**Background**
After surgery on the big toe's base joint, patients lose movement unless the joint is bent gently for hours a day. A regional health service lends out machines for this. It wants a wearable, powered device that moves the big toe slowly up and down at home. It buys by tender, and each device passes from patient to patient for years.

**Goals**
- Move the joint from 45° down to 60° up and back in 90 s, without pause.
- Let a therapist restrict the swing, also to upward or downward movement only, without tools, and read the angle at the joint.
- Overcome 10 N of resistance at the toe, but never load the joint with more than 2 N m. If the toe resists, the device must reverse.
- Run for 96 hours on one 3 V set of household cells.
- Fit right and left feet 245 to 280 mm long, and a bandaged toe up to 25 mm thick.
- Let staff replace everything that touches the skin with hand tools.

**Constraints**
- 200 devices a year, at a works cost of no more than €380 each.
- Ready to wear, no more than 1.8 kg. It must pack into a bag of 460 x 200 x 300 mm, whatever its setting.
- Worn seated or lying with the foot raised; never walked on.
- Bedrooms and living rooms: lint, bedding, knocks, wiping with disinfectant.
- IEC 60601-1 applies. The patient must be able to stop the device with one switch.
- The maker is a small metal workshop for rehabilitation aids. It has one welder and can pay for only a few moulds, none larger than a shoe.

# The design

**What the toe asks for**

1. **Little power, much care.** The strap pushes up to 57 mm ahead of the hinge, so 10 N asks 0.57 N m. A swing of 105° each way in 90 s is 2.3°/s. The difficulty is limiting force, not finding power. The hinge sits 22 mm above the insole, level with the joint, so that the clip follows the toe.

**Getting 105° from a motor that turns one way**

2. **Crank and rod.** A motor on the hinge would need a position sensor and a reversal every 45 s, and a program fault could overrun the range. A crank sets the range by its lengths. With 111 mm between crank and hinge, a 108.5 mm rod, a 44 mm lever on the toe frame and 35 mm of throw, the toe goes 60.2° up and 45.3° down. This also saves the sensor, which serves the cost aim.

3. **Drive over the instep.** Beside the hinge, the 95 mm deep case would make the device about 268 mm wide, against 200. An arch carries it instead. The arch leans 30° toward the toes, which puts the crank almost above the hinge.

4. **Two hand settings.** A crank pin clamped in a slot could creep. I put the pin 17.5 mm off the centre of a dial, and the dial 17.5 mm off the crank's centre. Turning the dial gives 0 to 35 mm of throw, locked by a pin every 15°. Turning the rod's sleeve changes its length from 94.5 to 129.5 mm and shifts the swing. Seven steps back with a short rod gives 0 to 60° up; nine back with a long one, 0 to 44° down. The toe frame's tube points at a 15° scale.

**Keeping the force off a healing joint**

5. **Measure the rod, not only the motor.** Motor current shows crank torque. At 10 mm of throw, 1.0 N m still means at least 100 N in the rod, and near the dead centres far more. The rod runs 36 mm in front of the crank shaft's front bush, with 18 mm between bushes, so that bush carries 1 + 36/18 = 3 times the rod's force at any throw. It sits on a 12 mm wide arm cut free in the 3.04 mm front plate, and a strain gauge reads the arm's bending. At 38 N the grids see 114 N x 13.5 mm x 4 mm / 438 mm⁴ = 14 MPa.

6. **A rod that gives.** A spring compressed by 25 mm at 1.1 N/mm keeps the rod rigid to 28 N. The board reverses the motor at an estimated 30 to 38 N in pull and 28 to 35 N in push. At 38 N the spring has used 9 of its 14 mm. The 0.3 s delay adds 0.8 N, so the joint sees 39 N x 44 mm = 1.72 N m from the rod. The toe frame's weight can add 0.285 kg x 9.81 x 85 mm = 0.24 N m, which makes 1.96 if the estimate holds.

7. **Gears and clutch.** The toe's 10 N and the frame's weight ask an estimated 28 N of the rod, or at most 28 N x 35 mm = 0.98 N m at the crank. A bought 1000:1 gearmotor holds 0.3 N m; a 15-tooth pinion and 75-tooth wheel make that 1.5 N m and one turn in 90 s. The wheel slips between bronze washers at 2 x 430 N x 14.6 mm x 0.12 = 1.5 N m, which protects the gearhead. Rod loads go into the shaft's bushes, not the gearhead.

**Carrying drive, toe and foot**

8. **Welded frame.** A moulded arch and base would need a mould larger than a shoe. Bent 12.7 x 1.6 mm aluminium tube needs none and is light. The hinge holes must be held in line on a bar during welding, because distortion would tilt the hinge.

9. **Toe frame and clip.** The U-frame is 9.525 x 1.2 mm stainless tube. Acetal blocks slide 26 mm along it; the toe holder slides 75 mm across, equally to both sides, for either foot. Its crossbar is hexagonal, so the toe can't turn the holder. The clip is full-hard stainless strip, 0.91 mm thick. At the shortest reach, 1.96 N m at about 30 mm is 65 N, which gives 65 x 17 / 2.15 = 510 MPa across the screw holes. It stands open for a 29 mm toe.

10. **End stops.** A hardened 5 mm pin, 13.5 mm from the hinge, meets the ends of a rebate in the near scale plate at 60.5° up and 45.5° down, whatever the settings.

11. **Shoe.** A cored rubber wedge carries a fabric upper. Four knobs clamp it between the rails with 42 mm of travel, which puts the heel 172 to 214 mm behind the hinge. The same knobs free the shoe for the next patient.

12. **Supply.** Two AA cells feed the board through the switch. A 1.8 V regulator keeps the speed steady as they run down. As drawn, motor, switch and gauge leads all stay inside the case; no wire crosses a joint.

**Making 200 a year**

- Frame tubes: bent, coped, welded, powder coated.
- Flat metal: laser cut, then milled, drilled or bent where needed; no press tools.
- Sole, housing, rear cover and battery door: moulded. These four moulds are the only ones, none larger than the 191 mm sole's. The case halves part at a lapped seam and are drafted 1°.
- Rod, crank and hinge pieces: mostly turned, with flats and cross holes added.
- Blocks and holder: milled acetal.
- Upper and straps: cut flat, sewn, closed with hook tape.
- Bought: gearmotor, rod end, knobs, shaft bushes, friction washers, springs for clutch and cells, strain gauge, switch, connectors, fasteners.

**Assembly and service**

1. Weld and coat the frame; plug the rails.
2. Build the clutch on its shaft, run it in and set it on a torque gauge. Fit gearmotor, pinion and clutch to the gear bracket.
3. Pass the strain gauge's lead through the bracket, then close the front plate on three pillars.
4. Fit the housing, then the crank with its dial. Its set screw is reached through a notch in the housing's floor.
5. Fit board, plugs, rear cover, switch, cells and door. Screw the drive to the arch from below.
6. Build the toe frame with its carriage and bolt it to the scale plates; add the rod.
7. Clamp in the shoe. Store the gauge's zero and trip points with a test weight.

For service, the cells sit behind one thumb screw, and three screws and the rod's crank pin release the drive from the arch.

**Check against the brief**

The model doesn't yet include the changes required below: it still has the spring's present travel, one strain gauge with no separate cut-off, the stop switch over the foot, the shoe's present width, and no guard over crank and rod.

- Range: met, 60.2° up and 45.3° down. The front bar then hangs 27 mm below the sole, so the toes must overhang the foot's support; flat on a floor it would touch at about 34° down.
- Cycle: 90 s by calculation, 3.33 rpm through 5:1; the motor's slowing under load has to be worked out and the regulator set to suit.
- Restricted swing and scale: met, 0 to 60° up or 0 to 44° down by hand, read on a 15° scale.
- 10 N at the toe: not met yet, and to be tested. The estimated 28 N in the rod equals the lowest push trip and is only 2 N under the lowest pull trip, so a stiff toe may cause needless reversals. Both trips must rise clear of 28 N before release. But 2 N m at the joint, less 0.24 for the toe frame's weight, allows only 40 N in the rod, 1 N more than it reaches now. So the trips' spread must be narrowed first; by how much, and how much more travel the spring then needs, has to be worked out.
- 2 N m at the joint: not shown yet. 1.96 is calculated from the rod's force at the present trips and the toe frame's weight, but the trips are estimates; their tolerance has to be worked out. Limit and reversal are to be tested.
- 96 hours: not shown, and to be tested. At 0.08 W it takes about 2,560 mAh, and more as the voltage falls, close to all that a good AA cell holds, and the separate cut-off will add to it. The draw must come down, or the buyer accept lithium AA cells.
- Feet: length met by calculation. With the joint at 0.73 of foot length, 245 to 280 mm needs 179 to 204 mm of the shoe's 172 to 214. The clip reaches 37.5 mm to either side. The shoe is only 94 mm wide inside at the ball; a 280 mm foot is often wider, so that width has to be worked out anew.
- Toe: met, 29 mm against 25.
- Replacement: met for the shoe, by four knobs. The toe's liner and strap must be peeled off and glued anew; how staff do that with hand tools has to be worked out.
- Bag: met, inside 460 x 200 x 300 mm: about 412 mm long with the shoe fully back, 175 wide and 270 high with the toe fully down.
- Mass: estimated 1.56 kg with shoe and cells, inside 1.8 but above my own aim of 1.4; to be weighed.
- IEC 60601-1: not met yet, and to be tested. A dead gauge stops the motor, but a controller fault could disable both electronic guards, and a gauge that comes loose could read low unnoticed. The clutch doesn't protect the toe, and the spring only cushions until its travel ends. Before release, a separate cut-off with a second gauge on the arm must break the motor's supply when the rod's force gets too high, without help from the controller or the first gauge; its trip has to be worked out. So has the second gauge's place: the first fills the arm's rear face, and with the dial's button pressed the latch screw comes within 0.4 mm of the front face.
- Stop switch: not met for a lying patient; it breaks the supply, but it sits over the foot and a lying patient must reach for it. Before release it must move to the patient's hand, on a lead that leaves the case and may catch in bedding; its plug must then pull out and so break the supply. Where the socket goes has to be worked out: in the present switch's window the plug would point up and toward the toes, and a pull from the patient's side could jam it.
- Lint and wiping: to be tested. The case has a lapped seam and a 0.5 mm gap behind the crank, but no seals; where it needs them has to be worked out. Crank and rod run open and may catch bedding or fingers; they need a guard.
- Knocks: to be tested. The hardened stop pin bears on only 2.7 mm of aluminium and may dent it; its pressure under a knock has to be worked out.
- Years of use: not shown. Wear of gearmotor and bushes and fatigue of clip and gauge arm have to be worked out, then tested.
- Cost: not costed. The sum to be set against €380 must include the separate cut-off, its gauge and the hand switch's lead. The single motor, hand settings, missing position sensor and four moulds serve it.

design.py (build123d, millimetres) builds the pieces and their assembly, and ends with product, the parts list, where each made piece names the folder of its shop programs. Its other words: bodies: what moves as one, the first standing still; joins: how the copies of a body hold; joints: a tree, each at 0 in the pose drawn; after: joints that move first; holds_by: the pair that keeps a setting, or hand, or load; stops: copies that meet at the end of a range; loops: pins that close a linkage; couples: gears, screws, belts and cables; followers: pushed along until they touch; springs: their two ends; cables: drawn only; order: each copy with the way it comes from, and how far; show: about six seconds of the product at work; stands: false if it is held, hung or bolted down; yearly: how many are made in a year; spec: the ratings, loads, sizes and flows of such a product; drives: what moves each axis; tools: tool points with their payload. Part 1 of 3:

FILE: design.py
from math import acos, atan2, cos, degrees, hypot, pi, radians, sin, sqrt, tan

from build123d import *


# Toe CPM. x runs from toe to heel, the toe hinge lies at x = 0, the drive is on the big toe's side (-y).

# ---- Fixed frame: welded aluminium tube
TUBE_D, TUBE_WALL, TUBE_BEND = 12.7, 1.6, 25.4
RAIL_Y, RAIL_Z, RAIL_END = 45, 47, 203
KNEE_X, NOSE_LENGTH = 70, 60  # the rails drop from the knee to the loop under the forefoot
LEAN = 30  # of the dropped loop, and of the arch that stands square on it
RAIL_HOLE_D, RAIL_HOLES, RAIL_HOLE_ANGLE = 4, (91, 137, 183), 20
ARCH_FROM_KNEE, LEG_HEIGHT = 14, 127
LEG_KNEE = (29.6, 61)  # outward and upward from the rail
LEG_START, WELD_GAP = 2, 0.05
VENT_D = 3  # in the base tube under each leg, whose air escapes there while it is welded shut
PLATE_T, NEAR_PLATE_T = 4.76, 7.94  # the near scale plate is thicker, for its rebate
HINGE_Z, HINGE_Y = 93, 77.5  # HINGE_Y: inner face of the scale plates
SCALE_R, TAIL_X, TAIL_R = 18, 24, 9.5
SCALE_STEP, SCALE_TICKS, SCALE_MARKS = 15, 9, (12.5, 16.5)
SCALE_ZERO_MARK = (8, 21)
TOE_STOPS = (-45.5, 60.5)
STOP_PIN_AT, STOP_PIN_D, STOP_PIN_L, STOP_PIN_HOLE, STOP_PIN_LAP = 13.5, 5, 20, 4.97, 2.7  # hardened, in the near eye's solid neck
REBATE_R, REBATE_DEPTH, REBATE_CORNER = 10, 6.4, 2.1  # behind the near scale: its two ends stop the pin, and the rod passes through it
UPPER_STOP_END, RELIEF_ANGLE = 15, 67  # from there the upper stop falls back, parallel to the rod at its greatest lean
TICK_W, TICK_DEPTH = 0.794, 0.4
BRIDGE_L, BRIDGE_W, BRIDGE_CORNER = 60, 106, 2
BRIDGE_WINDOW, BRIDGE_WINDOW_Y = (34, 50), -8  # under the battery nose
LOOP_D, LOOP_SPAN, LOOP_BEND, SLOT_H = 4, 56, 6, 10.4
KNOB_X, LOOP_LEAD = (90, 154), 13  # each loop starts LOOP_LEAD ahead of its knob
KNOB_D, KNOB_T = 29, 10
KNOB_BOSS_D, KNOB_BOSS_L, KNOB_THREAD, KNOB_STUD = 10, 14, 6, 12
JAW_T, JAW_H, JAW_W, JAW_TOP, JAW_HOLE = 3.175, 28.575, 15, 14, 10.2  # a length of stock angle under each knob
KNOB_Z = RAIL_Z - TUBE_D / 2 - (SLOT_H + WELD_GAP) / 2
PLUG_HEAD, PLUG_L, PLUG_SEAT_D, PLUG_D = 2.5, 8, 10, 10.08  # the rails' ends are reamed
PLUG_GROOVES, PLUG_GROOVE_W, PLUG_GROOVE_D = (2.5, 5.5), 1.5, 9.2  # they leave three rings that grip

# ---- Shoe
LAST_R, UPPER_T, TAPE_T, COUNTER_T, STRAP_T, TONGUE_T = 34, 3, 1.5, 1, 2, 2
SHOE_R = LAST_R + UPPER_T
LAST_FLARE = 5  # each side widens from the heel: 68 inside there, 87 at the vamp's edge and 94 at the ball
HEEL_X, HEEL_Z, HEEL_LEAN = 160, 67, 9
WELT_SLOPE, WELT_GAP = 3.5, 0.4  # the ledge that the upper stands on rises toward the toes
SOLE_NOSE, SOLE_CORNER, SOLE_EDGE = 6, 8, 5
LIP_Z, LIP_T = 77, 1.6  # the upper is cemented round this lip
BED_Z, BED_FRONT, BED_FLARE = 66, 13, 3.3  # sunk inside the lip, so that the hinge lies 22 over the insole, level with the toe's joint
FOOT_PLATE_T, INSOLE_T = 2, 3
SOLE_WALL, SOLE_RIB, SOLE_RIBS, SOLE_BOSS_W = 3, 2.2, (52, *KNOB_X, 122), 17
SOLE_ROWS = ((0, 75, 147, 34), (20, 55, 153, 36.2), (52, 23, 159, 36.8))  # height, front, heel centre, half width
INSTEP_T = 71.5  # axis of the instep's curve, up the arch
VAMP_FRONT, VAMP_REAR = 16, 101  # along the instep, from the arch
COLLAR_X, COLLAR_Z, COLLAR_SLOPE, COLLAR_CORNER, TAPE_W = 115, 163, 4, 25, 6.5
FLAP_GAP, TONGUE_DROP = 2, 6
HEEL_PAD_T, HEEL_PAD_ANGLE, HEEL_PAD_FROM, HEEL_PAD_H = 10, 80, 8, 75  # with it the slots set the heel 172 to 214 behind the hinge, for feet of 236 to 293
HOOK_T, HOOK_TAPE, HOOK_TAB = 0.8, (25, 25), (20, 20)  # under the straps' ends
COUNTER_X, COUNTER_SLOPE = 139, 55
FRONT_STRAP, REAR_STRAP = (30, 60, 92), (63, 93, 94)  # front edge, rear edge, height of the ends
BUSH_SEAT_Y, BUSH_FLANGE_D, BUSH_D, BUSH_L, BUSH_THREAD = 36, 28.4, 12, 22, 13
BUSH_FLANGE_T = RAIL_Y - TUBE_D / 2 - BUSH_SEAT_Y

# ---- Toe frame. Its own axes: X from the hinge toward the toes, Y up, Z across
TOE_ANGLE = -11  # as drawn; the drive swings it from -45 to 60
TOE_D, TOE_WALL, TOE_Y = 9.525, 1.2, 63.5
TOE_SWEEP, TOE_BEND = 63.5, 15.875  # radii of the rise and of the front corners
TOE_START, TOE_KINK, TOE_REACH, TOE_RISE = 19.5, 134, 171.5, 10
ROCKER = 44
EYE_D, EYE_BORE, EYE_PIN_AT, EYE_PIN_D = 14, 8, 24, 3
EYE_SEAT_D, EYE_SEAT_L, EYE_SHANK_D, EYE_SHANK_END = 7.5, 32, 7.46, 50  # the shank fills the reamed tube under the rod's lower pin
PIVOT_D, PIVOT_L, PIVOT_FLANGE_D, PIVOT_END_PLAY = 7.9, 20.2, 11, 0.3  # the sleeve that an eye turns on
PIVOT_HOLE, PIVOT_NUT_D, PIVOT_NUT_T, PIVOT_NUT_FLATS = 5.1, 11, 5, 10
NUT_SEAT_D, NUT_SEAT_DEPTH = 11.5, 2.5  # in the near scale plate
BLOCK_T, BLOCK_BORE, BLOCK_CORNER = 14, 9.7, 3
BLOCK_REAR, BLOCK_FRONT, BLOCK_CHIN, BLOCK_HEEL, BLOCK_HEEL_L = 69, 107, -16, -33, 11
NEAR_BLOCK_TOP, FAR_BLOCK_TOP = 7.5, 15
NOTCH_FRONT, NOTCH_FLOOR = 84, -6.5
BLOCK_KNOB_AT, BLOCK_KNOB_T, BLOCK_KNOB_STUD = 95, 7, 11
BAR_D, BAR_AT, BAR_BORE = 6, (77, -28), 6.1  # low in the blocks' heels, so that a thick toe clears the drive
BAR_HEX, BAR_HEX_PLAY, BAR_SOCKET, BAR_JOURNAL = 6.35, 0.12, 9, 16  # hexagonal between its ends, so that the saddle can't turn
BAR_PIN_D, BAR_PIN_L, BAR_PIN_AT = 2.5, 14, 4.5
BAR_LOCK_ANGLE, BAR_LOCK_L = 202, 8  # the thumb screw in the near block's heel
BAR_L = 2 * TOE_Y + BAR_SOCKET
REACH_TRAVEL = (-21.3, 5)  # the toe's tip lies 63 to 89 from the hinge, and clip and strap clear drive and bridge by 6 or more at full lift, with a toe of 29 in them
REACH_PIN_D, REACH_PIN_L, REACH_PIN_OUT = 2.5, 10, 6.7  # the forward stop, in the far tube's outer side
HOLDER_Y, HOLDER_TILT = -16, 15  # saddle and clip are turned about the crossbar, so that a thick toe gains its room below and its pad lies level with the insole
SADDLE_REAR, SADDLE_FRONT, SADDLE_BOTTOM, SADDLE_W, SADDLE_CORNER = 66, 86, -34, 38, 3
SADDLE_GUIDE, SADDLE_RELIEF_D = 19, 7.7
SADDLE_LOCK_Y, SADDLE_LOCK_ANGLE = -14, 190
BAR_FLAT_ANGLE = SADDLE_LOCK_ANGLE + HOLDER_TILT
CLIP_AT, CLIP_R, CLIP_T, CLIP_W, CLIP_LEG = (80.5, -10.5), 12, 0.91, 22, 40
# The clip is a spring that stands open for a swollen, dressed toe, 29 under the strap; on a thinner toe the strap draws the upper leg down, away from the drive.
CLIP_GAPE = 27  # between the legs
CLIP_SCREW_AT, CLIP_SCREW_Y, CLIP_SCREW_L, CLIP_HOLE = 70, 6, 18, 3.2  # their flat heads lie under the liner
LINER_T, LINER_W, LINER_LEGS = 3, 24, (41, 46)  # lower and upper leg
TOE_STRAP_FROM, TOE_STRAP_W, TOE_STRAP_T, TOE_STRAP_BEND = 15, 25, 1.5, 2  # it starts that far from the clip's bend
TOE_STRAP_START, TOE_STRAP_TAIL = 11, 12  # past the clip's middle, up the far side and under the lower leg: the ends lap by 50

# ---- Rod. Z runs from the lower eye to the upper one
ROD_L = 108.5
ROD_END_D, ROD_END_T, BALL_D, BALL_W, ROD_END_SHANK = 14, 5.3, 9.5, 7, 30  # M4 rod end, ISO 12240-4 series K
ROD_EYE_T, ROD_EYE_NECK, ROD_EYE_NECK_W, ROD_EYE_BORE, ROD_EYE_PLAY = 6, 11.5, 6.4, 6, 0.1
SLEEVE_D, SLEEVE_FROM, SLEEVE_L = 11.5, 25.5, 47.5
CAP_D, CAP_L = 11, 17
CAP_TOP = SLEEVE_FROM + SLEEVE_L + CAP_L
# The dial sets the size of the swing and the rod its place; the scale at the hinge shows the outcome.
# Full throw and the rod as drawn: 45 down to 60 up. Seven ticks back and the rod short: 0 to 60 up. Nine back and long: 0 to 44 down.
ROD_TRAVEL, ROD_PITCH = (-14, 21), 0.7
# One spring between two seats holds the plunger in the sleeve: the rod is rigid up to 28 N either way, and then gives by 1.1 N a mm.
ROD_GIVE = (-10, 14)
ROD_SPRING_D, ROD_SPRING_WIRE, ROD_SPRING_COILS, ROD_SPRING_FREE = 8.7, 1, 20, 67
SLEEVE_THREAD, SLEEVE_WELL_D, SLEEVE_BORE, SLEEVE_SEAT_D = 6, 7.7, 9.8, 10
DRAG_SCREW_D, DRAG_SCREW_L, DRAG_SCREW_AT = 3, 3, SLEEVE_THREAD / 2  # across the sleeve's thread
DRAG_TIP_D, DRAG_TIP_L = 2, 0.7  # its nylon tip presses on the studding
CAP_BORE, CAP_END, CAP_PRESS = 9, 1.5, 0.04
ROD_LEAD_IN = 0.3  # leads collar, plunger and studding back into their bores after the rod has given
SEAT_T, SEAT_BORE, SEAT_PLAY = 1.5, 6.4, 0.15
PLUNGER_D, PLUNGER_BORE, PLUNGER_BORE_L, PLUNGER_FOOT_T, PLUNGER_FLATS = 6.3, 5.1, 36.7, 2, 6.5
COLLAR_D, COLLAR_L, COLLAR_FLATS = 7.5, 4, 6  # the plunger's foot has the same diameter
STUDDING_FROM, STUDDING_HEAD_D, STUDDING_HEAD_T = 5, 4.8, 1.2  # the head keeps it in the sleeve
STUDDING_L = SLEEVE_FROM + SLEEVE_THREAD + ROD_TRAVEL[1] - STUDDING_FROM
CAGE_FROM, CAGE_TO = SLEEVE_FROM + SLEEVE_THREAD + PLUNGER_FOOT_T - ROD_GIVE[0], CAP_TOP - CAP_END  # where the two seats rest
CAP_SPIGOT_L = SLEEVE_FROM + SLEEVE_L - CAGE_FROM - SEAT_T - ROD_GIVE[1]  # its end stops the lower seat
ROD_SPRING_L = CAGE_TO - CAGE_FROM - 2 * SEAT_T
ROD_SPACER_L, EYE_SLEEVE_L, EYE_FLANGE_D, EYE_FLANGE_T = 6, 6.2, 7.9, 2
ROD_Y = TOE_Y + TOE_D / 2 + ROD_SPACER_L + EYE_SLEEVE_L / 2  # the sleeve passes 1.1 outside the near block, at every setting

# ---- Drive. Its own axes: X along the bridge, Y up the arch, Z out of the crank's face; depths count from that face
DRIVE_AT, DRIVE_HEIGHT, FACE_Y = 23, 44, 54
DISC_D, DISC_T, HUB_D, HUB_DEPTH = 79, 3, 16, 10.6
THROW = 17.5  # from the crank's axis to the dial's, and from the dial's to the pin: 0 to 35 in all
DISC_MARK = (-11, -5.5)
HUB_SCREW_DEPTH = 7.7
DIAL_BUSH_D, DIAL_BUSH_PRESS, DIAL_BUSH_L = 12, 0.04, 2.9
DIAL_D, DIAL_T, DIAL_LOBES, SCALLOP_R, SCALLOP_DEPTH, DIAL_MARKS = 43, 9, 12, 4, 1.3, (15.5, 19)
DIAL_SPIGOT_D, DIAL_SPIGOT_L, DIAL_GROOVE_D, DIAL_GROOVE_W = 10, 6.6, 8, 1.1
DIAL_CLIP_T, DIAL_WASHER_D, DIAL_WASHER_T = 1, 16, 0.6  # a wave washer drags the dial with 0.3 N m while its button is in
DIAL_SHIM_T = 0.5  # DIN 988: it seats the wave washer's crests across the clip's mouth
INDEX_R, INDEX_HOLES, INDEX_D, INDEX_DEPTH, INDEX_PIN_D, INDEX_GRIP = 12, 24, 2.1, 2.2, 2, 1.6
BUTTON_D, BUTTON_T, BUTTON_UNDER, BUTTON_TRAVEL, BUTTON_WELL_D, BUTTON_FLOOR = 14, 1.4, 7.2, 2, 14.2, 1.2  # sunk, so that a knock can't press it
BUTTON_STEM_D, BUTTON_STOP_D, BUTTON_THREAD = 5, 6.4, 6
SPRING_D, SPRING_WIRE, SPRING_COILS, SPRING_FREE = 8.4, 0.6, 3, 8.5
LATCH_T, LATCH_R, LATCH_SCREW_L = 1.21, (4, 3), 6  # the screw's flat head clears the front plate with the button in
POST_D = 7.9
POST_L = ROD_Y - BALL_W / 2 - FACE_Y - DIAL_T
RUN = 0.04  # running clearance, taken off the shaft

CASE_R, CASE_FLANK, CASE_WALL, DRAFT, CASE_FLOOR = 40, 14, 2.4, 1, 43.8
CASE_FRONT, CASE_FRONT_WALL, CASE_SEAM, CASE_OPENING = 3.5, 2.1, 20, 54
LAP_L, LAP_T, CASE_FILLET = 2, 1.1, 0.8
DOME_FROM, DOME_DEPTH, DOME_SLOPE, DOME_EDGE = 22, 50, 25, 6
NOSE_END, NOSE_HALF, NOSE_SHOULDER, NOSE_TOP_HALF, NOSE_TOP = 92, 28, -26, 13.5, -13  # the battery nose
HOUSING_SCREW_R, HOUSING_SCREW_ANGLES, BOSS_D = 31.5, (45, 135, 225, 315), 6.6
COVER_SCREWS = ((-17, 6), (17, 6), (0, 19.5))
SWITCH_DEPTH, SWITCH_CUTOUT = 82.8, (19.2, 12.9)  # standard cut-out of a 21 x 15 rocker switch
CELL_X, CELL_Y, CELL_BAY_D, CELL_L, CELL_RIB_X = 17.5, -32, 15, 50.3, 11.6  # IEC LR6
POLE_MARK, POLE_MARK_AT = (5, 1.2, 0.5), (9, -22)  # length, width, height; beside each cell's bay
DOOR_DEPTH, DOOR_WALL, DOOR_EDGE, DOOR_BOSS_D = 7, 2, 1.5, 5.6
LINK_T, LINK_W, LINK_HOLE, CELL_SPRING_WIRE = 0.3, 9, 5.8, 0.6

GEAR_PLATE_T, FRONT_PLATE_DEPTH, PILLAR_L, PILLAR_D = 3.04, 11, 16, 6.35
BRACKET_DEPTH = FRONT_PLATE_DEPTH + GEAR_PLATE_T + PILLAR_L  # its front face
BRACKET_BACK = BRACKET_DEPTH + GEAR_PLATE_T
FRONT_PLATE_R, BRACKET_R, FOOT_W, FOOT_END, FOOT_BEND = 35, 32, 38, 10, 4
PILLAR_R, PILLAR_ANGLES = 27, (90, 200, 340)
FOOT_SCREW_X, FOOT_SCREW_DEPTH = (-12, 0, 12), 16
BUSH_SEAT_D, SHAFT_BUSH_L = 10, 4  # plain sintered bushes, ISO 2795 6 x 10 x 4, pressed flush outside
# The shaft's front bush carries 3 times the rod's force, whatever the throw and the crank's angle. It sits at the end of an arm of the front plate,
# square to that force, and a strain gauge reads the arm's bending: 13 MPa under its grids at the trip, 160 at the root when 200 N knock on the rod.
ARM_ANGLE, ARM_W, ARM_EYE_D, ARM_WINDOW_R, ARM_CORNER = 120, 12, 17, 19, 2
GAUGE, GAUGE_AT = (9, 11, 0.3), 13.5  # length, width, thickness with its coat; on the plate's rear face
GAUGE_HOLE_AT, GAUGE_HOLE_D = (-27, 0), 6  # its lead and plug pass the bracket here, outside the wheel
GROMMET_D, GROMMET_T, GROMMET_L, GROMMET_BORE, GROMMET_PRESS = 7.5, 1, 4, 4, 0.04  # split, so that it goes on behind the plug
MODULE, PINION_TEETH, WHEEL_TEETH, SHIFT, BACKLASH = 0.6, 15, 75, 0.3, 0.03
PINION_ANGLE = 270 + 3 * 360 / PINION_TEETH  # in mesh, with its set screw to the side
CENTRES = MODULE * (PINION_TEETH + WHEEL_TEETH) / 2
WHEEL_T, PINION_T, PINION_HUB_D, PINION_HUB_L, PINION_DEPTH = 4, 5.8, 7.8, 4.2, 27.6
PINION_L = PINION_DEPTH - FRONT_PLATE_DEPTH  # with the journal that runs in the front plate
MOTOR_D, MOTOR_L, MOTOR_PILOT_D, MOTOR_SCREW_X, MOTOR_SHAFT_D, MOTOR_SHAFT_L = 16, 38, 7, 5.5, 3, 15
SHAFT_D, SHAFT_FROM, SHAFT_END = 6, 2, 34
CLUTCH_D, CLUTCH_BORE, CLUTCH_FROM, CLUTCH_THREAD_END, CLUTCH_FLAT = 34, 8, 15.1, 21, 3.1  # M8 x 1
FLANGE_DEPTH, FLANGE_T, PRESSER_T = 27.4, 1.55, 1.52
# The clutch runs oiled, so the bushes' oil can't change it: 430 N on two faces at 14.6 radius and a friction of 0.12 give 1.5 N m.
# The nut is set on a torque gauge after running in. The spring has travel for frictions of 0.10 to 0.15, and 0.05 of bedding costs 9%.
FRICTION_BORE, FRICTION_T, FRICTION_SUNK, FRICTION_PLAY = 24, 1.5, 0.9, 0.2  # each washer is centred by a recess in the wheel
DISC_SPRING_D, DISC_SPRING_T = 23, 1.13  # as pressed
WHEEL_DEPTH = FLANGE_DEPTH - FRICTION_T + FRICTION_SUNK  # its rear face
PRESSER_DEPTH = WHEEL_DEPTH - WHEEL_T + FRICTION_SUNK - FRICTION_T
SHAFT_FLAT, SHAFT_FLAT_W, CLUTCH_FLAT_END = 2.5, 5, 22.6
STANDOFF_L, BOARD_T, BOARD_SCREWS = 8, 1.6, ((-17, -16.5), (17, -16.5), (0, 10.5))
BOARD_DEPTH = BRACKET_DEPTH + STANDOFF_L
BOARD_OUTLINE = ((12.5, 15), (12.5, 2.3), (22.5, 2.3), (22.5, -38.5), (9.5, -38.5), (9.5, -17.5))  # right half
SOCKET_X, SOCKET_Y, GAUGE_SOCKET_AT = 5, 3, (19, -2.4)
STUD_D, STUD_T, STUD_PIN_D, STUD_PIN_L, STUD_HOLE = 7, 2.4, 2.9, 2.6, 3
CELL_DEPTH = BOARD_DEPTH + BOARD_T + STUD_T
DOOR_INSIDE = NOSE_END + DOOR_DEPTH - DOOR_WALL


def polar(r, angle):
    return r * cos(radians(angle)), r * sin(radians(angle))


def slope(angle):
    return tan(radians(angle))


# ---- Frames, and the four-bar as drawn
ALONG = Vector(cos(radians(LEAN)), 0, sin(radians(LEAN)))
UPWARD = Vector(-sin(radians(LEAN)), 0, cos(radians(LEAN)))
ARCH_FOOT = Vector(KNEE_X, 0, RAIL_Z) - ALONG * ARCH_FROM_KNEE
ARCH = Plane(ARCH_FOOT, x_dir=ALONG, z_dir=(0, -1, 0)).location
DRIVE = ARCH * Pos(DRIVE_AT, LEG_HEIGHT + PLATE_T + DRIVE_HEIGHT, FACE_Y)
TOEWARD = Vector(-cos(radians(TOE_ANGLE)), 0, sin(radians(TOE_ANGLE)))
TOE = Plane((0, 0, HINGE_Z), x_dir=TOEWARD, z_dir=(0, 1, 0)).location
HOLDER = TOE * Pos(*BAR_AT, HOLDER_Y) * Rot(0, 0, HOLDER_TILT) * Pos(*BAR_AT).inverse()
CLIP = HOLDER * Pos(*CLIP_AT)
LOWER_EYE = (TOE * Pos(ROCKER, 0, -ROD_Y)).position
_dx, _dz = LOWER_EYE.X - DRIVE.position.X, LOWER_EYE.Z - DRIVE.position.Z
_span = hypot(_dx, _dz)
CRANK_ANGLE = degrees(atan2(_dz, _dx) - acos((_span**2 + (2 * THROW) ** 2 - ROD_L**2) / (4 * THROW * _span))) - LEAN
CRANK = DRIVE * Rot(0, 0, CRANK_ANGLE)
DIAL = CRANK * Pos(THROW, 0, 0)
UPPER_EYE = (DIAL * Pos(THROW, 0, ROD_Y - FACE_Y)).position
RODWARD = (UPPER_EYE - LOWER_EYE).normalized()
ROD = Plane(LOWER_EYE, x_dir=Vector(0, 1, 0).cross(RODWARD), z_dir=RODWARD).location
HEEL_PLANE = Plane((HEEL_X, 0, HEEL_Z), x_dir=(cos(radians(HEEL_LEAN)), 0, sin(radians(HEEL_LEAN))), z_dir=(-sin(radians(HEEL_LEAN)), 0, cos(radians(HEEL_LEAN))))
INSTEP_PLANE = Plane(ARCH_FOOT + UPWARD * INSTEP_T, x_dir=UPWARD, z_dir=ALONG)

# The last: two flat sides and a flat top, rounded about three axes that meet over the heel
LAST_APEX = HEEL_PLANE.origin + HEEL_PLANE.z_dir * ((INSTEP_PLANE.origin - HEEL_PLANE.origin).dot(UPWARD) / HEEL_PLANE.z_dir.dot(UPWARD))
NEAR_SIDE, FAR_SIDE = (HEEL_PLANE.x_dir * sin(radians(LAST_FLARE)) + Vector(0, side * cos(radians(LAST_FLARE)), 0) for side in (-1, 1))
PLAN_FLARE = degrees(atan2(FAR_SIDE.X, FAR_SIDE.Y))

LOW = (Align.CENTER, Align.CENTER, Align.MIN)
HIGH = (Align.CENTER, Align.CENTER, Align.MAX)
FLIP = Rot(180, 0, 0)


def rims(part, z):
    """The round edges that lie at height z, smallest first."""
    return part.edges().filter_by(GeomType.CIRCLE).filter_by_position(Axis.Z, z - 0.001, z + 0.001).sort_by(SortBy.RADIUS)


def drilled(d, depth):
    """A blind hole down from z = 0 that ends in the drill's point."""
    with BuildPart() as hole:
        with BuildSketch(Plane.XZ):
            Polygon((0, 0), (0, -depth - 0.3 * d), (d / 2, -depth), (d / 2, 0), align=None)
        revolve(axis=Axis.Z)
    return hole.part


def tapped(d, pitch, depth):
    """A blind thread down from z = 0, drilled three pitches deeper."""
    with BuildPart() as hole:
        Cylinder(d / 2, depth, align=HIGH)
        add(drilled(d - pitch, depth + 3 * pitch))
    return hole.part


def tube_section(path, d, wall=None):
    with BuildSketch(Plane(path @ 0, z_dir=path % 0)) as section:
        Circle(d / 2)
        if wall:
            Circle(d / 2 - wall, mode=Mode.SUBTRACT)
    return section.sketch


def teardrop(r1, r2, distance):
    """Two circles on the X axis and their tangents."""
    angle = degrees(acos((r1 - r2) / distance))
    (x1, y1), (x2, y2) = polar(r1, angle), polar(r2, angle)
    with BuildSketch() as outline:
        with BuildLine():
            ThreePointArc((x1, y1), (-r1, 0), (x1, -y1))
            Line((x1, -y1), (distance + x2, -y2))
            ThreePointArc((distance + x2, -y2), (distance + r2, 0), (distance + x2, y2))
            Line((distance + x2, y2), (x1, y1))
        make_face()
    return outline.sketch


def ticks(marks, angles):
    """Radial ticks between two radii."""
    with BuildSketch() as scale_:
        for angle in angles:
            with Locations(polar(sum(marks) / 2, angle)):
                SlotCenterToCenter(marks[1] - marks[0], TICK_W, rotation=angle)
    return scale_.sketch


# ================================================================ Fixed frame
def base_corners():
    nose_x, nose_z = polar(-NOSE_LENGTH, LEAN)
    side = [(RAIL_END - KNEE_X, -RAIL_Y, 0), (0, -RAIL_Y, 0), (nose_x, -RAIL_Y, nose_z)]
    return side + [(x, -y, z) for x, y, z in reversed(side)]


def rail_holes(side):
    out, up = polar(1, RAIL_HOLE_ANGLE)
    return [Plane((x - KNEE_X, side * RAIL_Y, 0), z_dir=(0, side * out, up)) for x in RAIL_HOLES]


def leg_vent(side):
    """On the base tube's axis, pointing up that leg."""
    out, up = LEG_KNEE
    return Plane(Vector(0, side * RAIL_Y, 0) - ALONG * ARCH_FROM_KNEE, z_dir=Vector(0, side * out, 0) + UPWARD * up)


def make_base_tube():
    with BuildPart() as tube:
        with BuildLine() as path:
            FilletPolyline(*base_corners(), radius=TUBE_BEND)
        sweep(tube_section(path.wire(), TUBE_D, TUBE_WALL), path.wire())
        for side in (-1, 1):
            with Locations(*rail_holes(side)):
                Cylinder(RAIL_HOLE_D / 2, TUBE_D, align=LOW, mode=Mode.SUBTRACT)
            with Locations(leg_vent(side)):
                Cylinder(VENT_D / 2, TUBE_D, align=LOW, mode=Mode.SUBTRACT)
            with Locations(Plane((RAIL_END - KNEE_X, side * RAIL_Y, 0), z_dir=(-1, 0, 0))):
                Cylinder(PLUG_SEAT_D / 2, PLUG_L + 2, align=LOW, mode=Mode.SUBTRACT)
    return tube.part


def leg_corners():
    """The leg as bent: it starts just over the rail's centre and runs past the bridge."""
    knee, top = Vector(*LEG_KNEE), Vector(0, LEG_HEIGHT)
    return [knee.normalized() * LEG_START, knee, top + (top - knee).normalized() * 4]


def make_arch_leg():
    with BuildPart() as leg:
        with BuildLine() as path:
            FilletPolyline(*leg_corners(), radius=TUBE_BEND)
        sweep(tube_section(path.wire(), TUBE_D, TUBE_WALL), path.wire())
        Cylinder(TUBE_D / 2 + WELD_GAP, 2 * TUBE_D, mode=Mode.SUBTRACT)  # coped to the rail
        split(bisect_by=Plane((0, LEG_HEIGHT, 0), z_dir=(0, -1, 0)))  # seat of the bridge
        split(bisect_by=Plane((HINGE_Y - RAIL_Y, 0, 0), z_dir=(-1, 0, 0)))  # flat for the scale plate
    return leg.part


SCALE_ANGLES = [180 + SCALE_STEP * (k - SCALE_TICKS // 2) for k in range(SCALE_TICKS)]


def scale_plate(thickness):
    with BuildPart() as plate:
        extrude(teardrop(SCALE_R, TAIL_R, TAIL_X), amount=-thickness)
        Hole(PIVOT_HOLE / 2)
        extrude(ticks(SCALE_MARKS, SCALE_ANGLES), amount=-TICK_DEPTH, mode=Mode.SUBTRACT)
        extrude(ticks(SCALE_ZERO_MARK, [0]), amount=-TICK_DEPTH, mode=Mode.SUBTRACT)
    return plate.part


def make_far_scale_plate():
    return scale_plate(PLATE_T)


def rebate_outline():
    """The sector that the stop pin sweeps, run out past the rim and relieved for the rod."""
    down, up = TOE_STOPS
    with BuildSketch() as outline:
        Circle(2 * SCALE_R)
        for angle, side in ((180 - up, Align.MAX), (180 - down, Align.MIN)):
            with Locations(Rot(0, 0, angle) * Pos(0, STOP_PIN_D / 2 * (1 if side == Align.MIN else -1))):
                Rectangle(6 * SCALE_R, 3 * SCALE_R, align=(Align.CENTER, side), mode=Mode.SUBTRACT)
        Circle(REBATE_R, mode=Mode.SUBTRACT)
        fillet(outline.vertices().sort_by_distance((0, 0, 0))[:2], REBATE_CORNER)
        with Locations((Rot(0, 0, 180 - up) * Pos(UPPER_STOP_END, -STOP_PIN_D / 2)).position):
            Rectangle(SCALE_R, SCALE_R, rotation=RELIEF_ANGLE, align=Align.MIN)
    return outline.sketch


def make_scale_plate():
    with BuildPart() as plate:
        add(scale_plate(NEAR_PLATE_T))
        Hole(NUT_SEAT_D / 2, NUT_SEAT_DEPTH)
        extrude(Pos(0, 0, -NEAR_PLATE_T) * rebate_outline(), amount=REBATE_DEPTH, dir=(0, 0, 1), mode=Mode.SUBTRACT)
    return plate.part


BRIDGE_SCREWS = [(x, FACE_Y - FOOT_SCREW_DEPTH) for x in FOOT_SCREW_X]


def make_bridge():
    """Drawn underside up."""
    with BuildPart() as bridge:
        with BuildSketch():
            RectangleRounded(BRIDGE_L, BRIDGE_W, BRIDGE_CORNER)
            with Locations((0, BRIDGE_WINDOW_Y)):
                RectangleRounded(*BRIDGE_WINDOW, 6, mode=Mode.SUBTRACT)
        extrude(amount=-PLATE_T)
        with Locations(*BRIDGE_SCREWS):
            CounterSinkHole(4.5 / 2, 9 / 2, counter_sink_angle=90)  # ISO 10642 M4
    return bridge.part


def loop_corners():
    drop = -SLOT_H - LOOP_D / 2
    return [(0, 0, 0), (0, 0, drop), (LOOP_SPAN, 0, drop), (LOOP_SPAN, 0, 0)]


def make_slot_loop():
    with BuildPart() as loop:
        with BuildLine() as path:
            FilletPolyline(*loop_corners(), radius=LOOP_BEND)
        sweep(tube_section(path.wire(), LOOP_D), path.wire())
    return loop.part


def make_rail_plug():
    with BuildPart() as plug:
        Cylinder(TUBE_D / 2, PLUG_HEAD, align=LOW)
        Cylinder(PLUG_D / 2, PLUG_L, align=HIGH)
        fillet(rims(plug, PLUG_HEAD), 2)
        chamfer(rims(plug, -PLUG_L), 0.6)
        with BuildSketch(*[Plane.XY.offset(-z) for z in PLUG_GROOVES]):
            Circle(PLUG_D)
            Circle(PLUG_GROOVE_D / 2, mode=Mode.SUBTRACT)
        extrude(amount=PLUG_GROOVE_W, mode=Mode.SUBTRACT)
    return plug.part


# ================================================================ Shoe (drawn in place, origin on the floor under the hinge)
def welt_z(x):
    return HEEL_Z + (HEEL_X - x) * slope(WELT_SLOPE)


def instep(along, up):
    """Side view of a point given along the instep and up the arch."""
    point = ARCH_FOOT + ALONG * along + UPWARD * up
    return point.X, point.Z


def instep_meets(along, x, z, angle):
    """Side view of where an edge square to the instep meets the line through (x, z) at that angle."""
    x0, z0 = instep(along, 0)
    return instep(along, (z + (x0 - x) * slope(angle) - z0) / (UPWARD.Z - UPWARD.X * slope(angle)))


OVER_INSTEP, BEHIND_HEEL = INSTEP_T + 2 * LAST_R, HEEL_X + 2 * LAST_R


def vamp_foot(along):
    return instep_meets(along, HEEL_X, HEEL_Z + WELT_GAP, -WELT_SLOPE)


def collar_line(inset):
    """The top edge of the upper, or a line that much inside it: instep, corner, heel."""
    z = COLLAR_Z - inset
    return [instep(VAMP_REAR - inset, OVER_INSTEP), instep_meets(VAMP_REAR - inset, COLLAR_X, z, COLLAR_SLOPE), (BEHIND_HEEL, z + (BEHIND_HEEL - COLLAR_X) * slope(COLLAR_SLOPE))]


def counter_line(inset):
    """The slanted seam at the heel, or a line that much behind it."""
    x = COUNTER_X + inset / sin(radians(COUNTER_SLOPE))
    return [(x, welt_z(x) + WELT_GAP), (BEHIND_HEEL, welt_z(x) + WELT_GAP + (BEHIND_HEEL - x) * slope(COUNTER_SLOPE))]


def side_view(*corners):
    with BuildSketch(Plane.XZ) as view:
        with BuildLine():
            Polyline(*corners, close=True)
        make_face()
    return view.sketch


def on_last(radius, view):
    """The faces of the shoe's last, grown to that radius, that lie inside a side view: flared sides, a round heel and a rounded instep."""
    reach, down = 250, -HEEL_PLANE.z_dir
    near, far = UPWARD.cross(NEAR_SIDE).normalized() * -1, UPWARD.cross(FAR_SIDE).normalized()
    skin = []
    for one, other, along in ((NEAR_SIDE, FAR_SIDE, down), (NEAR_SIDE, UPWARD, near), (FAR_SIDE, UPWARD, far)):
        skin.append(Face.extrude(Edge.make_three_point_arc(*[LAST_APEX + way.normalized() * radius for way in (one, one + other, other)]), along * reach))
    for out, one, other in ((NEAR_SIDE, down, near), (FAR_SIDE, down, far), (UPWARD, near, far)):
        corner = LAST_APEX + out * radius
        skin.append(Face.extrude(Edge.make_line(corner, corner + one * reach), other * reach))
    with BuildPart() as window:
        extrude(view, amount=2 * radius, both=True)
    faces = [face for whole in skin if (inside := whole & window.solid()) for face in inside.faces()]
    return [face if face.normal_at().dot(face.position_at(0.5, 0.5) - LAST_APEX) > 0 else -face for face in faces]


def flap_gap():
    with BuildPart() as gap:
        with Locations(INSTEP_PLANE):
            with Locations((LAST_R, 0, VAMP_REAR / 2)):
                Box(LAST_R, FLAP_GAP, VAMP_REAR + 4)
    return gap.part


def make_upper():
    """Fabric-faced foam: round the heel, with a flap over the instep from each side."""
    with BuildSketch(Plane.XZ) as view:
        with BuildLine():
            top = FilletPolyline(*collar_line(0), radius=COLLAR_CORNER)
            Polyline(top @ 1, (BEHIND_HEEL, welt_z(BEHIND_HEEL) + WELT_GAP), vamp_foot(VAMP_FRONT), instep(VAMP_FRONT, OVER_INSTEP), top @ 0)
        make_face()
    with BuildPart() as upper:
        thicken(on_last(LAST_R, view.sketch), amount=UPPER_T)
        add(flap_gap(), mode=Mode.SUBTRACT)
    return upper.part


def make_collar_tape():
    with BuildSketch(Plane.XZ) as view:
        with BuildLine():
            top = FilletPolyline(*collar_line(0), radius=COLLAR_CORNER)
            bottom = FilletPolyline(*collar_line(TAPE_W), radius=COLLAR_CORNER + TAPE_W)
            Line(top @ 0, bottom @ 0)
            Line(top @ 1, bottom @ 1)
        make_face()
    with BuildPart() as tape:
        thicken(on_last(SHOE_R, view.sketch), amount=TAPE_T)
        add(flap_gap(), mode=Mode.SUBTRACT)
    return tape.part


FRONT_TAPE_FROM = 30  # up the arch


def make_front_tape():
    rear = VAMP_FRONT + TAPE_W
    view = side_view(instep(VAMP_FRONT, FRONT_TAPE_FROM), instep(rear, FRONT_TAPE_FROM), instep(rear, OVER_INSTEP), instep(VAMP_FRONT, OVER_INSTEP))
    with BuildPart() as tape:
        thicken(on_last(SHOE_R, view), amount=TAPE_T)
        split(bisect_by=Plane.XZ.offset(FLAP_GAP / 2))
    return tape.part


def make_far_front_tape():
    with BuildPart() as tape:
        mirror(make_front_tape(), about=Plane.XZ)
    return tape.part


def make_counter_tape():
    with BuildPart() as tape:
        thicken(on_last(SHOE_R, side_view(*counter_line(0), *reversed(counter_line(TAPE_W - 1)))), amount=TAPE_T)
    return tape.part


def make_heel_counter():
    with BuildPart() as counter:
        thicken(on_last(SHOE_R, side_view(*counter_line(TAPE_W - 0.8), (BEHIND_HEEL, welt_z(BEHIND_HEEL) + WELT_GAP))), amount=COUNTER_T)
    return counter.part


def strap_view(front, rear, z):
    return side_view(instep_meets(front, 0, z, 0), instep_meets(rear, 0, z, 0), instep(rear, OVER_INSTEP), instep(front, OVER_INSTEP))


def make_front_strap():
    """Loop fabric, sewn on the far side; its near end closes on a hook tape."""
    with BuildPart() as strap:
        thicken(on_last(SHOE_R, strap_view(*FRONT_STRAP)), amount=STRAP_T)
    return strap.part


def make_rear_strap():
    with BuildPart() as strap:
        thicken(on_last(SHOE_R, strap_view(*REAR_STRAP)), amount=STRAP_T)
    return strap.part


def hook_tape_place(front, rear, _):
    """On the near side of the upper, under that strap, just below the instep's curve."""
    middle = ARCH_FOOT + ALONG * (front + rear) / 2 + UPWARD * (INSTEP_T - HOOK_TAPE[1] / 2 - 1)
    middle += Vector(0, (SHOE_R - (middle - LAST_APEX).dot(NEAR_SIDE)) / NEAR_SIDE.Y, 0)
    return Plane(middle, x_dir=UPWARD.cross(NEAR_SIDE), z_dir=NEAR_SIDE).location


def make_tongue():
    """Lies under the two flaps."""
    low = INSTEP_T + LAST_R - TONGUE_T - TONGUE_DROP
    view = side_view(instep(VAMP_FRONT, low), instep(VAMP_REAR, low), instep(VAMP_REAR, OVER_INSTEP), instep(VAMP_FRONT, OVER_INSTEP))
    with BuildPart() as tongue:
        thicken(on_last(LAST_R - TONGUE_T, view), amount=TONGUE_T)
    return tongue.part


def make_heel_pad():
    with BuildPart() as pad:
        with BuildSketch(Plane.XZ):
            with Locations((LAST_R - HEEL_PAD_T, 0)):
                Rectangle(HEEL_PAD_T, HEEL_PAD_H, align=Align.MIN)
        revolve(axis=Axis.Z, revolution_arc=HEEL_PAD_ANGLE)
    return pad.part


def footprint(front, heel, half, flare=0):
    """The sole's plan: round corners in front, an arc behind, and sides that flare from it."""
    x, y = polar(half, 90 - flare)
    wide = y + (heel + x - front) * slope(flare)
    with BuildSketch() as plan:
        with BuildLine():
            FilletPolyline((heel + x, y), (front, wide), (front, -wide), (heel + x, -y), radius=SOLE_CORNER)
            ThreePointArc((heel + x, -y), (heel + half, 0), (heel + x, y))
        make_face()
    return plan.sketch


def lip(z):
    """The outside of the lip that the upper is cemented round."""
    return footprint(SOLE_NOSE + UPPER_T + (z - HEEL_Z) * slope(DRAFT), HEEL_X + 0.2 - (z - HEEL_Z) * slope(HEEL_LEAN), LAST_R - 0.05 - (z - HEEL_Z) * slope(DRAFT / 2), PLAN_FLARE)


def bed(z, front=BED_FRONT, play=0.2):
    """The foot bed at that height. Its sides open out from the floor to the lip's inside."""
    flare = BED_FLARE + (PLAN_FLARE - BED_FLARE) * (z - BED_Z) / (LIP_Z - BED_Z)
    return footprint(front, HEEL_X - (LIP_Z - HEEL_Z) * slope(HEEL_LEAN), LAST_R - LIP_T - play - (LIP_Z - z) * slope(DRAFT), flare)


WELT_PLANE = Plane((0, 0, welt_z(0)), x_dir=(1, 0, -slope(WELT_SLOPE)), z_dir=(slope(WELT_SLOPE), 0, 1))


def sole_blank():
    """The wedge without the seats of its bushes; it flares above the rails."""
    with BuildPart() as sole:
        loft([Pos(0, 0, z) * lip(z) for z in (HEEL_Z - 3, LIP_Z)])
        split(bisect_by=WELT_PLANE.offset(-0.5))
        loft([*(Pos(0, 0, z) * footprint(*row) for z, *row in SOLE_ROWS), WELT_PLANE * footprint(SOLE_NOSE, HEEL_X, SHOE_R, PLAN_FLARE)], ruled=True)
        fillet(sole.faces().sort_by(Axis.Z)[0].edges(), SOLE_EDGE)
    return sole.part


def bush_seats(side, reach=10):
    """The room for the two bushes of one side."""
    with BuildPart() as seats:
        with Locations(*[Plane((x, side * BUSH_SEAT_Y, KNOB_Z), z_dir=(0, side, 0)) for x in KNOB_X]):
            Cylinder(BUSH_FLANGE_D / 2 + 0.2, reach, align=LOW)
            Cylinder(BUSH_D / 2 + 0.05, BUSH_L + 0.5, align=HIGH)
    return seats.part


def sole_pockets():
    """The wedge is cored from above between ribs; two of them swell into bosses for the bushes."""
    (_, front, heel, half), *middle = SOLE_ROWS
    widest = LAST_R - SOLE_WALL
    rows = [(SOLE_WALL + 0.5, front + 1, heel + 0.5, half - SOLE_WALL - 1.5)]
    rows += [(z, front + 1.5 * SOLE_WALL, heel + 1 - 2.5 * k, widest - 0.7 + 0.3 * k) for k, (z, front, heel, _) in enumerate(middle)]
    mouth = [plane * footprint(SOLE_NOSE + 2 * SOLE_WALL + 0.6 - 0.2 * k, rows[-1][2] + 0.4 + 0.2 * k, widest - 0.25 + 0.1 * k, PLAN_FLARE) for k, plane in enumerate((WELT_PLANE, Plane.XY.offset(LIP_Z + 1)))]
    with BuildPart() as pockets:
        loft([*(Pos(0, 0, z) * footprint(*row) for z, *row in rows), *mouth], ruled=True)
        for plane, places in ((Plane.XZ, SOLE_RIBS), (Plane.YZ, [0])):
            with BuildSketch(plane):
                with Locations(*[(x, 0) for x in places]):
                    Trapezoid(SOLE_RIB + 1.4, LIP_Z + 2, 89.5, align=(Align.CENTER, Align.MIN))
            extrude(amount=2 * HEEL_X, both=True, mode=Mode.SUBTRACT)
        with BuildSketch(Plane.XZ):
            with Locations(*[(x, 0) for x in KNOB_X]):
                Trapezoid(SOLE_BOSS_W + 1, KNOB_Z + SOLE_BOSS_W / 2, 89, align=(Align.CENTER, Align.MIN))
            fillet(vertices().group_by(Axis.Y)[-1], 6)
        extrude(amount=SHOE_R, both=True, mode=Mode.SUBTRACT)
    return pockets.part


def bed_room():
    """The room over the foot bed, open toward the toes."""
    with BuildPart() as room:
        loft([Pos(0, 0, z) * bed(z, -SOLE_CORNER, 0) for z in (BED_Z, LIP_Z + 2)], ruled=True)
    return room.part


def make_sole():
    with BuildPart() as sole:
        add(sole_blank())
        add(bed_room(), mode=Mode.SUBTRACT)
        add(sole_pockets(), mode=Mode.SUBTRACT)
        for side in (-1, 1):
            add(bush_seats(side), mode=Mode.SUBTRACT)
    return sole.part


def make_foot_plate():
    """Closes the wedge's pockets."""
    with BuildPart() as plate:
        extrude(bed(BED_Z), amount=FOOT_PLATE_T)
    return plate.part


def make_insole():
    with BuildPart() as insole:
        extrude(bed(BED_Z + FOOT_PLATE_T), amount=INSOLE_T)
    return insole.part


def make_sole_bush():
    with BuildPart() as bush:
        Cylinder(BUSH_FLANGE_D / 2, BUSH_FLANGE_T, align=HIGH)
        Cylinder(BUSH_D / 2, BUSH_FLANGE_T + BUSH_L, align=HIGH)
        chamfer(rims(bush, 0), 0.3)
        chamfer(rims(bush, -BUSH_FLANGE_T - BUSH_L), 1)
        add(tapped(KNOB_THREAD, 1, BUSH_THREAD), mode=Mode.SUBTRACT)
    return bush.part


def make_clamp_jaw():
    """Bears on the rail above the stud and, by its heel, on the bush below it, so that the stud is only pulled. Origin in its hole, on the knob's side."""
    with BuildPart() as jaw:
        with BuildSketch(Plane.YZ):
            with Locations((JAW_TOP - JAW_H, 0)):
                Rectangle(JAW_H, JAW_T, align=Align.MIN)
                Rectangle(JAW_T, JAW_T + TUBE_D, align=Align.MIN)
        extrude(amount=JAW_W / 2, both=True)
        Hole(JAW_HOLE / 2)
    return jaw.part


# ================================================================ Toe frame
def toe_corners():
    side = [(TOE_START, 0, -TOE_Y), (TOE_KINK, 0, -TOE_Y), (TOE_REACH, TOE_RISE, -TOE_Y)]
    return side + [(x, y, -z) for x, y, z in reversed(side)]


REACH_PIN_AT = BLOCK_FRONT + REACH_TRAVEL[1] + REACH_PIN_D / 2


def make_toe_frame():
    with BuildPart() as frame:
        with BuildLine() as path:
            FilletPolyline(*toe_corners(), radius=[TOE_SWEEP, TOE_BEND, TOE_BEND, TOE_SWEEP])
        sweep(tube_section(path.wire(), TOE_D, TOE_WALL), path.wire())
        with Locations(*[Plane((TOE_START, 0, side * TOE_Y), z_dir=(1, 0, 0)) for side in (-1, 1)]):
            Cylinder(EYE_SEAT_D / 2, EYE_SEAT_L, align=LOW, mode=Mode.SUBTRACT)
        with Locations((EYE_PIN_AT, 0, 0)):
            Cylinder(EYE_PIN_D / 2, 3 * TOE_Y, mode=Mode.SUBTRACT)
        with Locations((ROCKER, 0, -TOE_Y)):
            Cylinder(4.1 / 2, 2 * TOE_D, mode=Mode.SUBTRACT)  # the rod's lower pin
        with Locations((REACH_PIN_AT, 0, TOE_Y)):
            Cylinder(REACH_PIN_D / 2, TOE_D, align=LOW, mode=Mode.SUBTRACT)
    return frame.part


def eye_blank():
    """The eye as turned."""
    with BuildPart() as eye:
        Sphere(EYE_D / 2)
        Cylinder(TOE_D / 2, TOE_START, align=LOW)
        Cylinder(EYE_SHANK_D / 2, EYE_SHANK_END, align=LOW)
        chamfer(rims(eye, EYE_SHANK_END), 0.5)
    return eye.part


def make_far_eye():
    with BuildPart() as eye:
        add(eye_blank())
        with Locations(Plane.XZ):
            Cylinder(EYE_BORE / 2, 2 * EYE_D, mode=Mode.SUBTRACT)
            with Locations((0, EYE_PIN_AT)):
                Cylinder(EYE_PIN_D / 2, 2 * EYE_D, mode=Mode.SUBTRACT)
    return eye.part


def make_pivot_eye():
    """The near eye also takes the stop pin and the rod's lower pin."""
    with BuildPart() as eye:
        add(make_far_eye())
        with Locations(Plane.XZ):
            with Locations((0, STOP_PIN_AT)):
                Cylinder(STOP_PIN_HOLE / 2, 2 * EYE_D, mode=Mode.SUBTRACT)
            with Locations((0, ROCKER)):
                Cylinder(4.2 / 2, 2 * EYE_D, mode=Mode.SUBTRACT)  # the rod's lower pin
    return eye.part


EYE_HALF = sqrt(EYE_D**2 - EYE_BORE**2) / 2
PIVOT_FLANGE_T = HINGE_Y - PIVOT_END_PLAY - TOE_Y - EYE_HALF


def make_pivot_sleeve():
    """Bolted to the scale plate by its long flange."""
    with BuildPart() as sleeve:
        Cylinder(PIVOT_FLANGE_D / 2, PIVOT_FLANGE_T, align=HIGH)
        Cylinder(PIVOT_D / 2, PIVOT_L, align=HIGH)
        chamfer(rims(sleeve, 0) + rims(sleeve, -PIVOT_L), 0.3)
        Hole(PIVOT_HOLE / 2)
    return sleeve.part


def make_pivot_nut():
    with BuildPart() as nut:
        Cylinder(PIVOT_NUT_D / 2, PIVOT_NUT_T, align=LOW)
        fillet(rims(nut, PIVOT_NUT_T), 0.8)
        Box(2 * PIVOT_NUT_D, PIVOT_NUT_FLATS, 2 * PIVOT_NUT_D, mode=Mode.INTERSECT)  # spanner flats
        Hole(5 / 2)  # M5
    return nut.part


def block_outline(top):
    with BuildSketch() as outline:
        Polygon((BLOCK_REAR, top), (BLOCK_REAR, BLOCK_HEEL), (BLOCK_REAR + BLOCK_HEEL_L, BLOCK_HEEL), (BLOCK_FRONT, BLOCK_CHIN), (BLOCK_FRONT, top), align=None)
        fillet(outline.vertices(), BLOCK_CORNER)
    return outline.sketch


def toward(angle, z=0):
    """A plane on the crossbar's axis whose normal points that way."""
    return Plane((*BAR_AT, z), x_dir=(0, 0, 1), z_dir=(*polar(1, angle), 0))

def make_near_block():
    with BuildPart() as block:
        extrude(block_outline(NEAR_BLOCK_TOP), amount=BLOCK_T / 2, both=True)
        with Locations(Plane.YZ):
            Cylinder(BLOCK_BORE / 2, 2 * BLOCK_FRONT + 2, mode=Mode.SUBTRACT)
        with Locations(BAR_AT):
            Hole(BAR_BORE / 2)
        with Locations(toward(BAR_LOCK_ANGLE)):
            Cylinder(3 / 2, BLOCK_T, align=LOW, mode=Mode.SUBTRACT)  # M3
        with BuildSketch():
            with Locations((NOTCH_FRONT, NOTCH_FLOOR)):
                RectangleRounded(2 * BLOCK_T, 2 * BLOCK_T, BLOCK_CORNER, align=(Align.MAX, Align.MIN))
        extrude(amount=-BLOCK_T, mode=Mode.SUBTRACT)
    return block.part


def make_far_block():
    with BuildPart() as block:
        extrude(block_outline(FAR_BLOCK_TOP), amount=BLOCK_T / 2, both=True)
        with Locations(Plane.YZ):
            Cylinder(BLOCK_BORE / 2, 2 * BLOCK_FRONT + 2, mode=Mode.SUBTRACT)
        with Locations((*BAR_AT, -BLOCK_T / 2)):
            Cylinder(BAR_BORE / 2, BAR_SOCKET + 0.5, align=LOW, mode=Mode.SUBTRACT)
        with Locations(toward(BAR_FLAT_ANGLE, BAR_PIN_AT - BLOCK_T / 2).offset(BAR_PIN_L)):
            add(drilled(BAR_PIN_D, 1.5 * BAR_PIN_L + 1), mode=Mode.SUBTRACT)
        with Locations(Plane((BLOCK_KNOB_AT, 0, 0), z_dir=(0, 1, 0))):
            Cylinder(5 / 2, FAR_BLOCK_TOP, align=LOW, mode=Mode.SUBTRACT)  # M5
    return block.part


def crossbar_ends():
    """The two round ends, and the room between them that the hexagon takes."""
    with BuildPart() as bar:
        Cylinder(BAR_D / 2, BAR_L, align=HIGH)
        chamfer(rims(bar, 0) + rims(bar, -BAR_L), 0.6)
        with Locations((0, 0, -BAR_SOCKET)):
            Cylinder(0.6 * BAR_HEX, BAR_L - BAR_SOCKET - BAR_JOURNAL, align=HIGH)
    return bar.part


def make_crossbar():
    """A flat faces Y."""
    with BuildPart() as bar:
        add(crossbar_ends())
        with BuildSketch():
            RegularPolygon(BAR_HEX / 2, 6, major_radius=False)
        extrude(amount=-BAR_L, mode=Mode.INTERSECT)
        with Locations(Plane((0, 0, BAR_PIN_AT - BAR_SOCKET), z_dir=(0, 1, 0))):
            Cylinder(BAR_PIN_D / 2, 2 * BAR_D, mode=Mode.SUBTRACT)
    return bar.part


SADDLE_TOP = CLIP_AT[1] - CLIP_R


def saddle_outline():
    with BuildSketch() as outline:
        Polygon((SADDLE_REAR, SADDLE_TOP), (SADDLE_REAR, SADDLE_BOTTOM), (SADDLE_FRONT, SADDLE_BOTTOM), (SADDLE_FRONT, SADDLE_TOP), align=None)
        fillet(outline.vertices().group_by(Axis.X)[-1], SADDLE_CORNER)
    return outline.sketch


SADDLE_HEX = [polar((BAR_HEX + BAR_HEX_PLAY) / sqrt(3), SADDLE_LOCK_ANGLE + 30 + 60 * k) for k in range(6)]


def make_saddle():
    with BuildPart() as saddle:
        extrude(saddle_outline(), amount=SADDLE_W / 2, both=True)
        with BuildSketch():
            with Locations(BAR_AT):
                Polygon(*SADDLE_HEX, align=None)
        extrude(amount=SADDLE_W, both=True, mode=Mode.SUBTRACT)
        with Locations((*BAR_AT, SADDLE_W / 2)):
            Hole(SADDLE_RELIEF_D / 2, SADDLE_W - SADDLE_GUIDE)
        with Locations(*[Plane((CLIP_SCREW_AT, 0, side * CLIP_SCREW_Y), z_dir=(0, 1, 0)) for side in (-1, 1)]):
            Hole(3.4 / 2, 2 * SADDLE_W)
        with Locations(toward(SADDLE_LOCK_ANGLE, SADDLE_LOCK_Y)):
            Cylinder(3 / 2, SADDLE_W, align=LOW, mode=Mode.SUBTRACT)  # M3
    return saddle.part


def hairpin(radius, thickness, lower, upper):
    """A C round the toe's tip, by its outer radius and its two legs."""
    middle = radius - thickness / 2
    with BuildSketch() as outline:
        with BuildLine():
            Line((-lower, -middle), (0, -middle))
            bend = CenterArc((0, 0), middle, -90, 180 - CLIP_GAPE)
            PolarLine(bend @ 1, upper, 180 - CLIP_GAPE)
        trace(line_width=thickness)
    return outline.sketch


def make_toe_clip():
    """Full-hard strip: the most that the rod lets through, 56 N at the shortest reach, gives it 440 MPa at the screws."""
    with BuildPart() as clip:
        extrude(hairpin(CLIP_R, CLIP_T, CLIP_LEG, CLIP_LEG), amount=CLIP_W / 2, both=True)
        with Locations(*[Plane((CLIP_SCREW_AT - CLIP_AT[0], -CLIP_R, side * CLIP_SCREW_Y), z_dir=(0, 1, 0)) for side in (-1, 1)]):
            Cylinder(CLIP_HOLE / 2, 4 * CLIP_T, mode=Mode.SUBTRACT)
    return clip.part


def make_toe_liner():
    with BuildPart() as liner:
        extrude(hairpin(CLIP_R - CLIP_T, LINER_T, *LINER_LEGS), amount=LINER_W / 2, both=True)
    return liner.part


TOE_STRAP_HALF = LINER_W / 2 + (TOE_STRAP_BEND + TOE_STRAP_T) / 2


def toe_strap_corners():
    """The middle of the strap's three runs: from the far side under the lower leg, over the upper leg, and on over its own start."""
    half, high, lap = TOE_STRAP_HALF, CLIP_R + TOE_STRAP_T / 2, TOE_STRAP_T + HOOK_T
    lower = [(half, TOE_STRAP_START), (half, -high), (-half, -high), (-half, 0)]
    upper = [(-half, 0), (-half, high), (half + lap, high), (half + lap, 0)]
    return lower, upper, [(half + lap, 0), (half + lap, -high - lap), (-TOE_STRAP_TAIL, -high - lap)]


def make_toe_strap():
    """Loop fabric, cut to a curve that follows the clip's gape. Origin in the clip's bend; Z runs back along the lower leg."""
    lower, upper, tail = toe_strap_corners()
    with BuildPart() as strap:
        for corners, angle in ((lower, 0), (upper, -CLIP_GAPE), (tail, 0)):
            plane = Plane.XY.rotated((angle, 0, 0))
            with BuildSketch(plane.offset(TOE_STRAP_FROM)):
                with BuildLine():
                    FilletPolyline(*corners, radius=TOE_STRAP_BEND + TOE_STRAP_T / 2)
                trace(line_width=TOE_STRAP_T)
            extrude(amount=TOE_STRAP_W, dir=plane.z_dir)
        with BuildSketch(Plane.XZ):
            with Locations(*[(x, TOE_STRAP_FROM + TOE_STRAP_W / 2) for x, _ in (upper[0], upper[-1])]):
                Rectangle(TOE_STRAP_T, TOE_STRAP_W)
        revolve(axis=-Axis.X, revolution_arc=CLIP_GAPE)
    return strap.part


def hook_tab_places():
    """On the strap's start, at the far side and under the lower leg."""
    middle = TOE_STRAP_FROM + TOE_STRAP_W / 2
    side = Plane((TOE_STRAP_HALF + TOE_STRAP_T / 2, TOE_STRAP_START - HOOK_TAB[1] / 2, middle), x_dir=(0, 0, 1), z_dir=(1, 0, 0))
    return side.location, Plane((0, -CLIP_R - TOE_STRAP_T, middle), x_dir=(0, 0, 1), z_dir=(0, -1, 0)).location


# ================================================================ Rod
def rod_eye_outline():
    neck = ROD_EYE_NECK, ROD_EYE_NECK_W / 2
    x, y = polar(ROD_END_D / 2, degrees(atan2(neck[1], neck[0]) + acos(ROD_END_D / 2 / hypot(*neck))))
    with BuildSketch() as outline:
        with BuildLine():
            ThreePointArc((x, y), (-ROD_END_D / 2, 0), (x, -y))
            Polyline((x, -y), (neck[0], -neck[1]), neck, (x, y))
        make_face()
    return outline.sketch


def make_rod_eye():
    """The lower end of the rod; its neck runs along X."""
    with BuildPart() as eye:
        extrude(rod_eye_outline(), amount=ROD_EYE_T / 2, both=True)
        Hole(ROD_EYE_BORE / 2)
        with Locations(Plane.YZ):
            Cylinder(4 / 2, ROD_EYE_NECK, align=LOW, mode=Mode.SUBTRACT)  # M4
    return eye.part


def make_eye_sleeve():
    """Clamped by the lower pin; the rod's eye turns on it. Origin under its flange."""
    with BuildPart() as sleeve:
        Cylinder((ROD_EYE_BORE - ROD_EYE_PLAY) / 2, EYE_SLEEVE_L, align=HIGH)
        Cylinder(EYE_FLANGE_D / 2, EYE_FLANGE_T, align=LOW)
        Hole(4.1 / 2)
    return sleeve.part


def make_studding():
    """M4; origin under its head."""
    with BuildPart() as stem:
        Cylinder(STUDDING_HEAD_D / 2, STUDDING_HEAD_T, align=LOW)
        Cylinder(4 / 2, STUDDING_L, align=HIGH)
    return stem.part


SLEEVE_BORES = ((SLEEVE_WELL_D, SLEEVE_L - SLEEVE_THREAD), (SLEEVE_BORE, SLEEVE_FROM + SLEEVE_L - CAGE_FROM), (SLEEVE_SEAT_D, CAP_SPIGOT_L + 0.5))  # diameter, depth


def make_rod_sleeve():
    with BuildPart() as sleeve:
        Cylinder(SLEEVE_D / 2, SLEEVE_L, align=LOW)
        chamfer(rims(sleeve, 0), 0.8)
        with Locations((0, 0, SLEEVE_L)):
            for d, depth in SLEEVE_BORES:
                Cylinder(d / 2, depth, align=HIGH, mode=Mode.SUBTRACT)
        Hole(4 / 2)  # M4
        with Locations(Plane((0, 0, DRAG_SCREW_AT), z_dir=(0, 1, 0))):
            Cylinder(DRAG_SCREW_D / 2, SLEEVE_D, align=LOW, mode=Mode.SUBTRACT)  # M3
    return sleeve.part
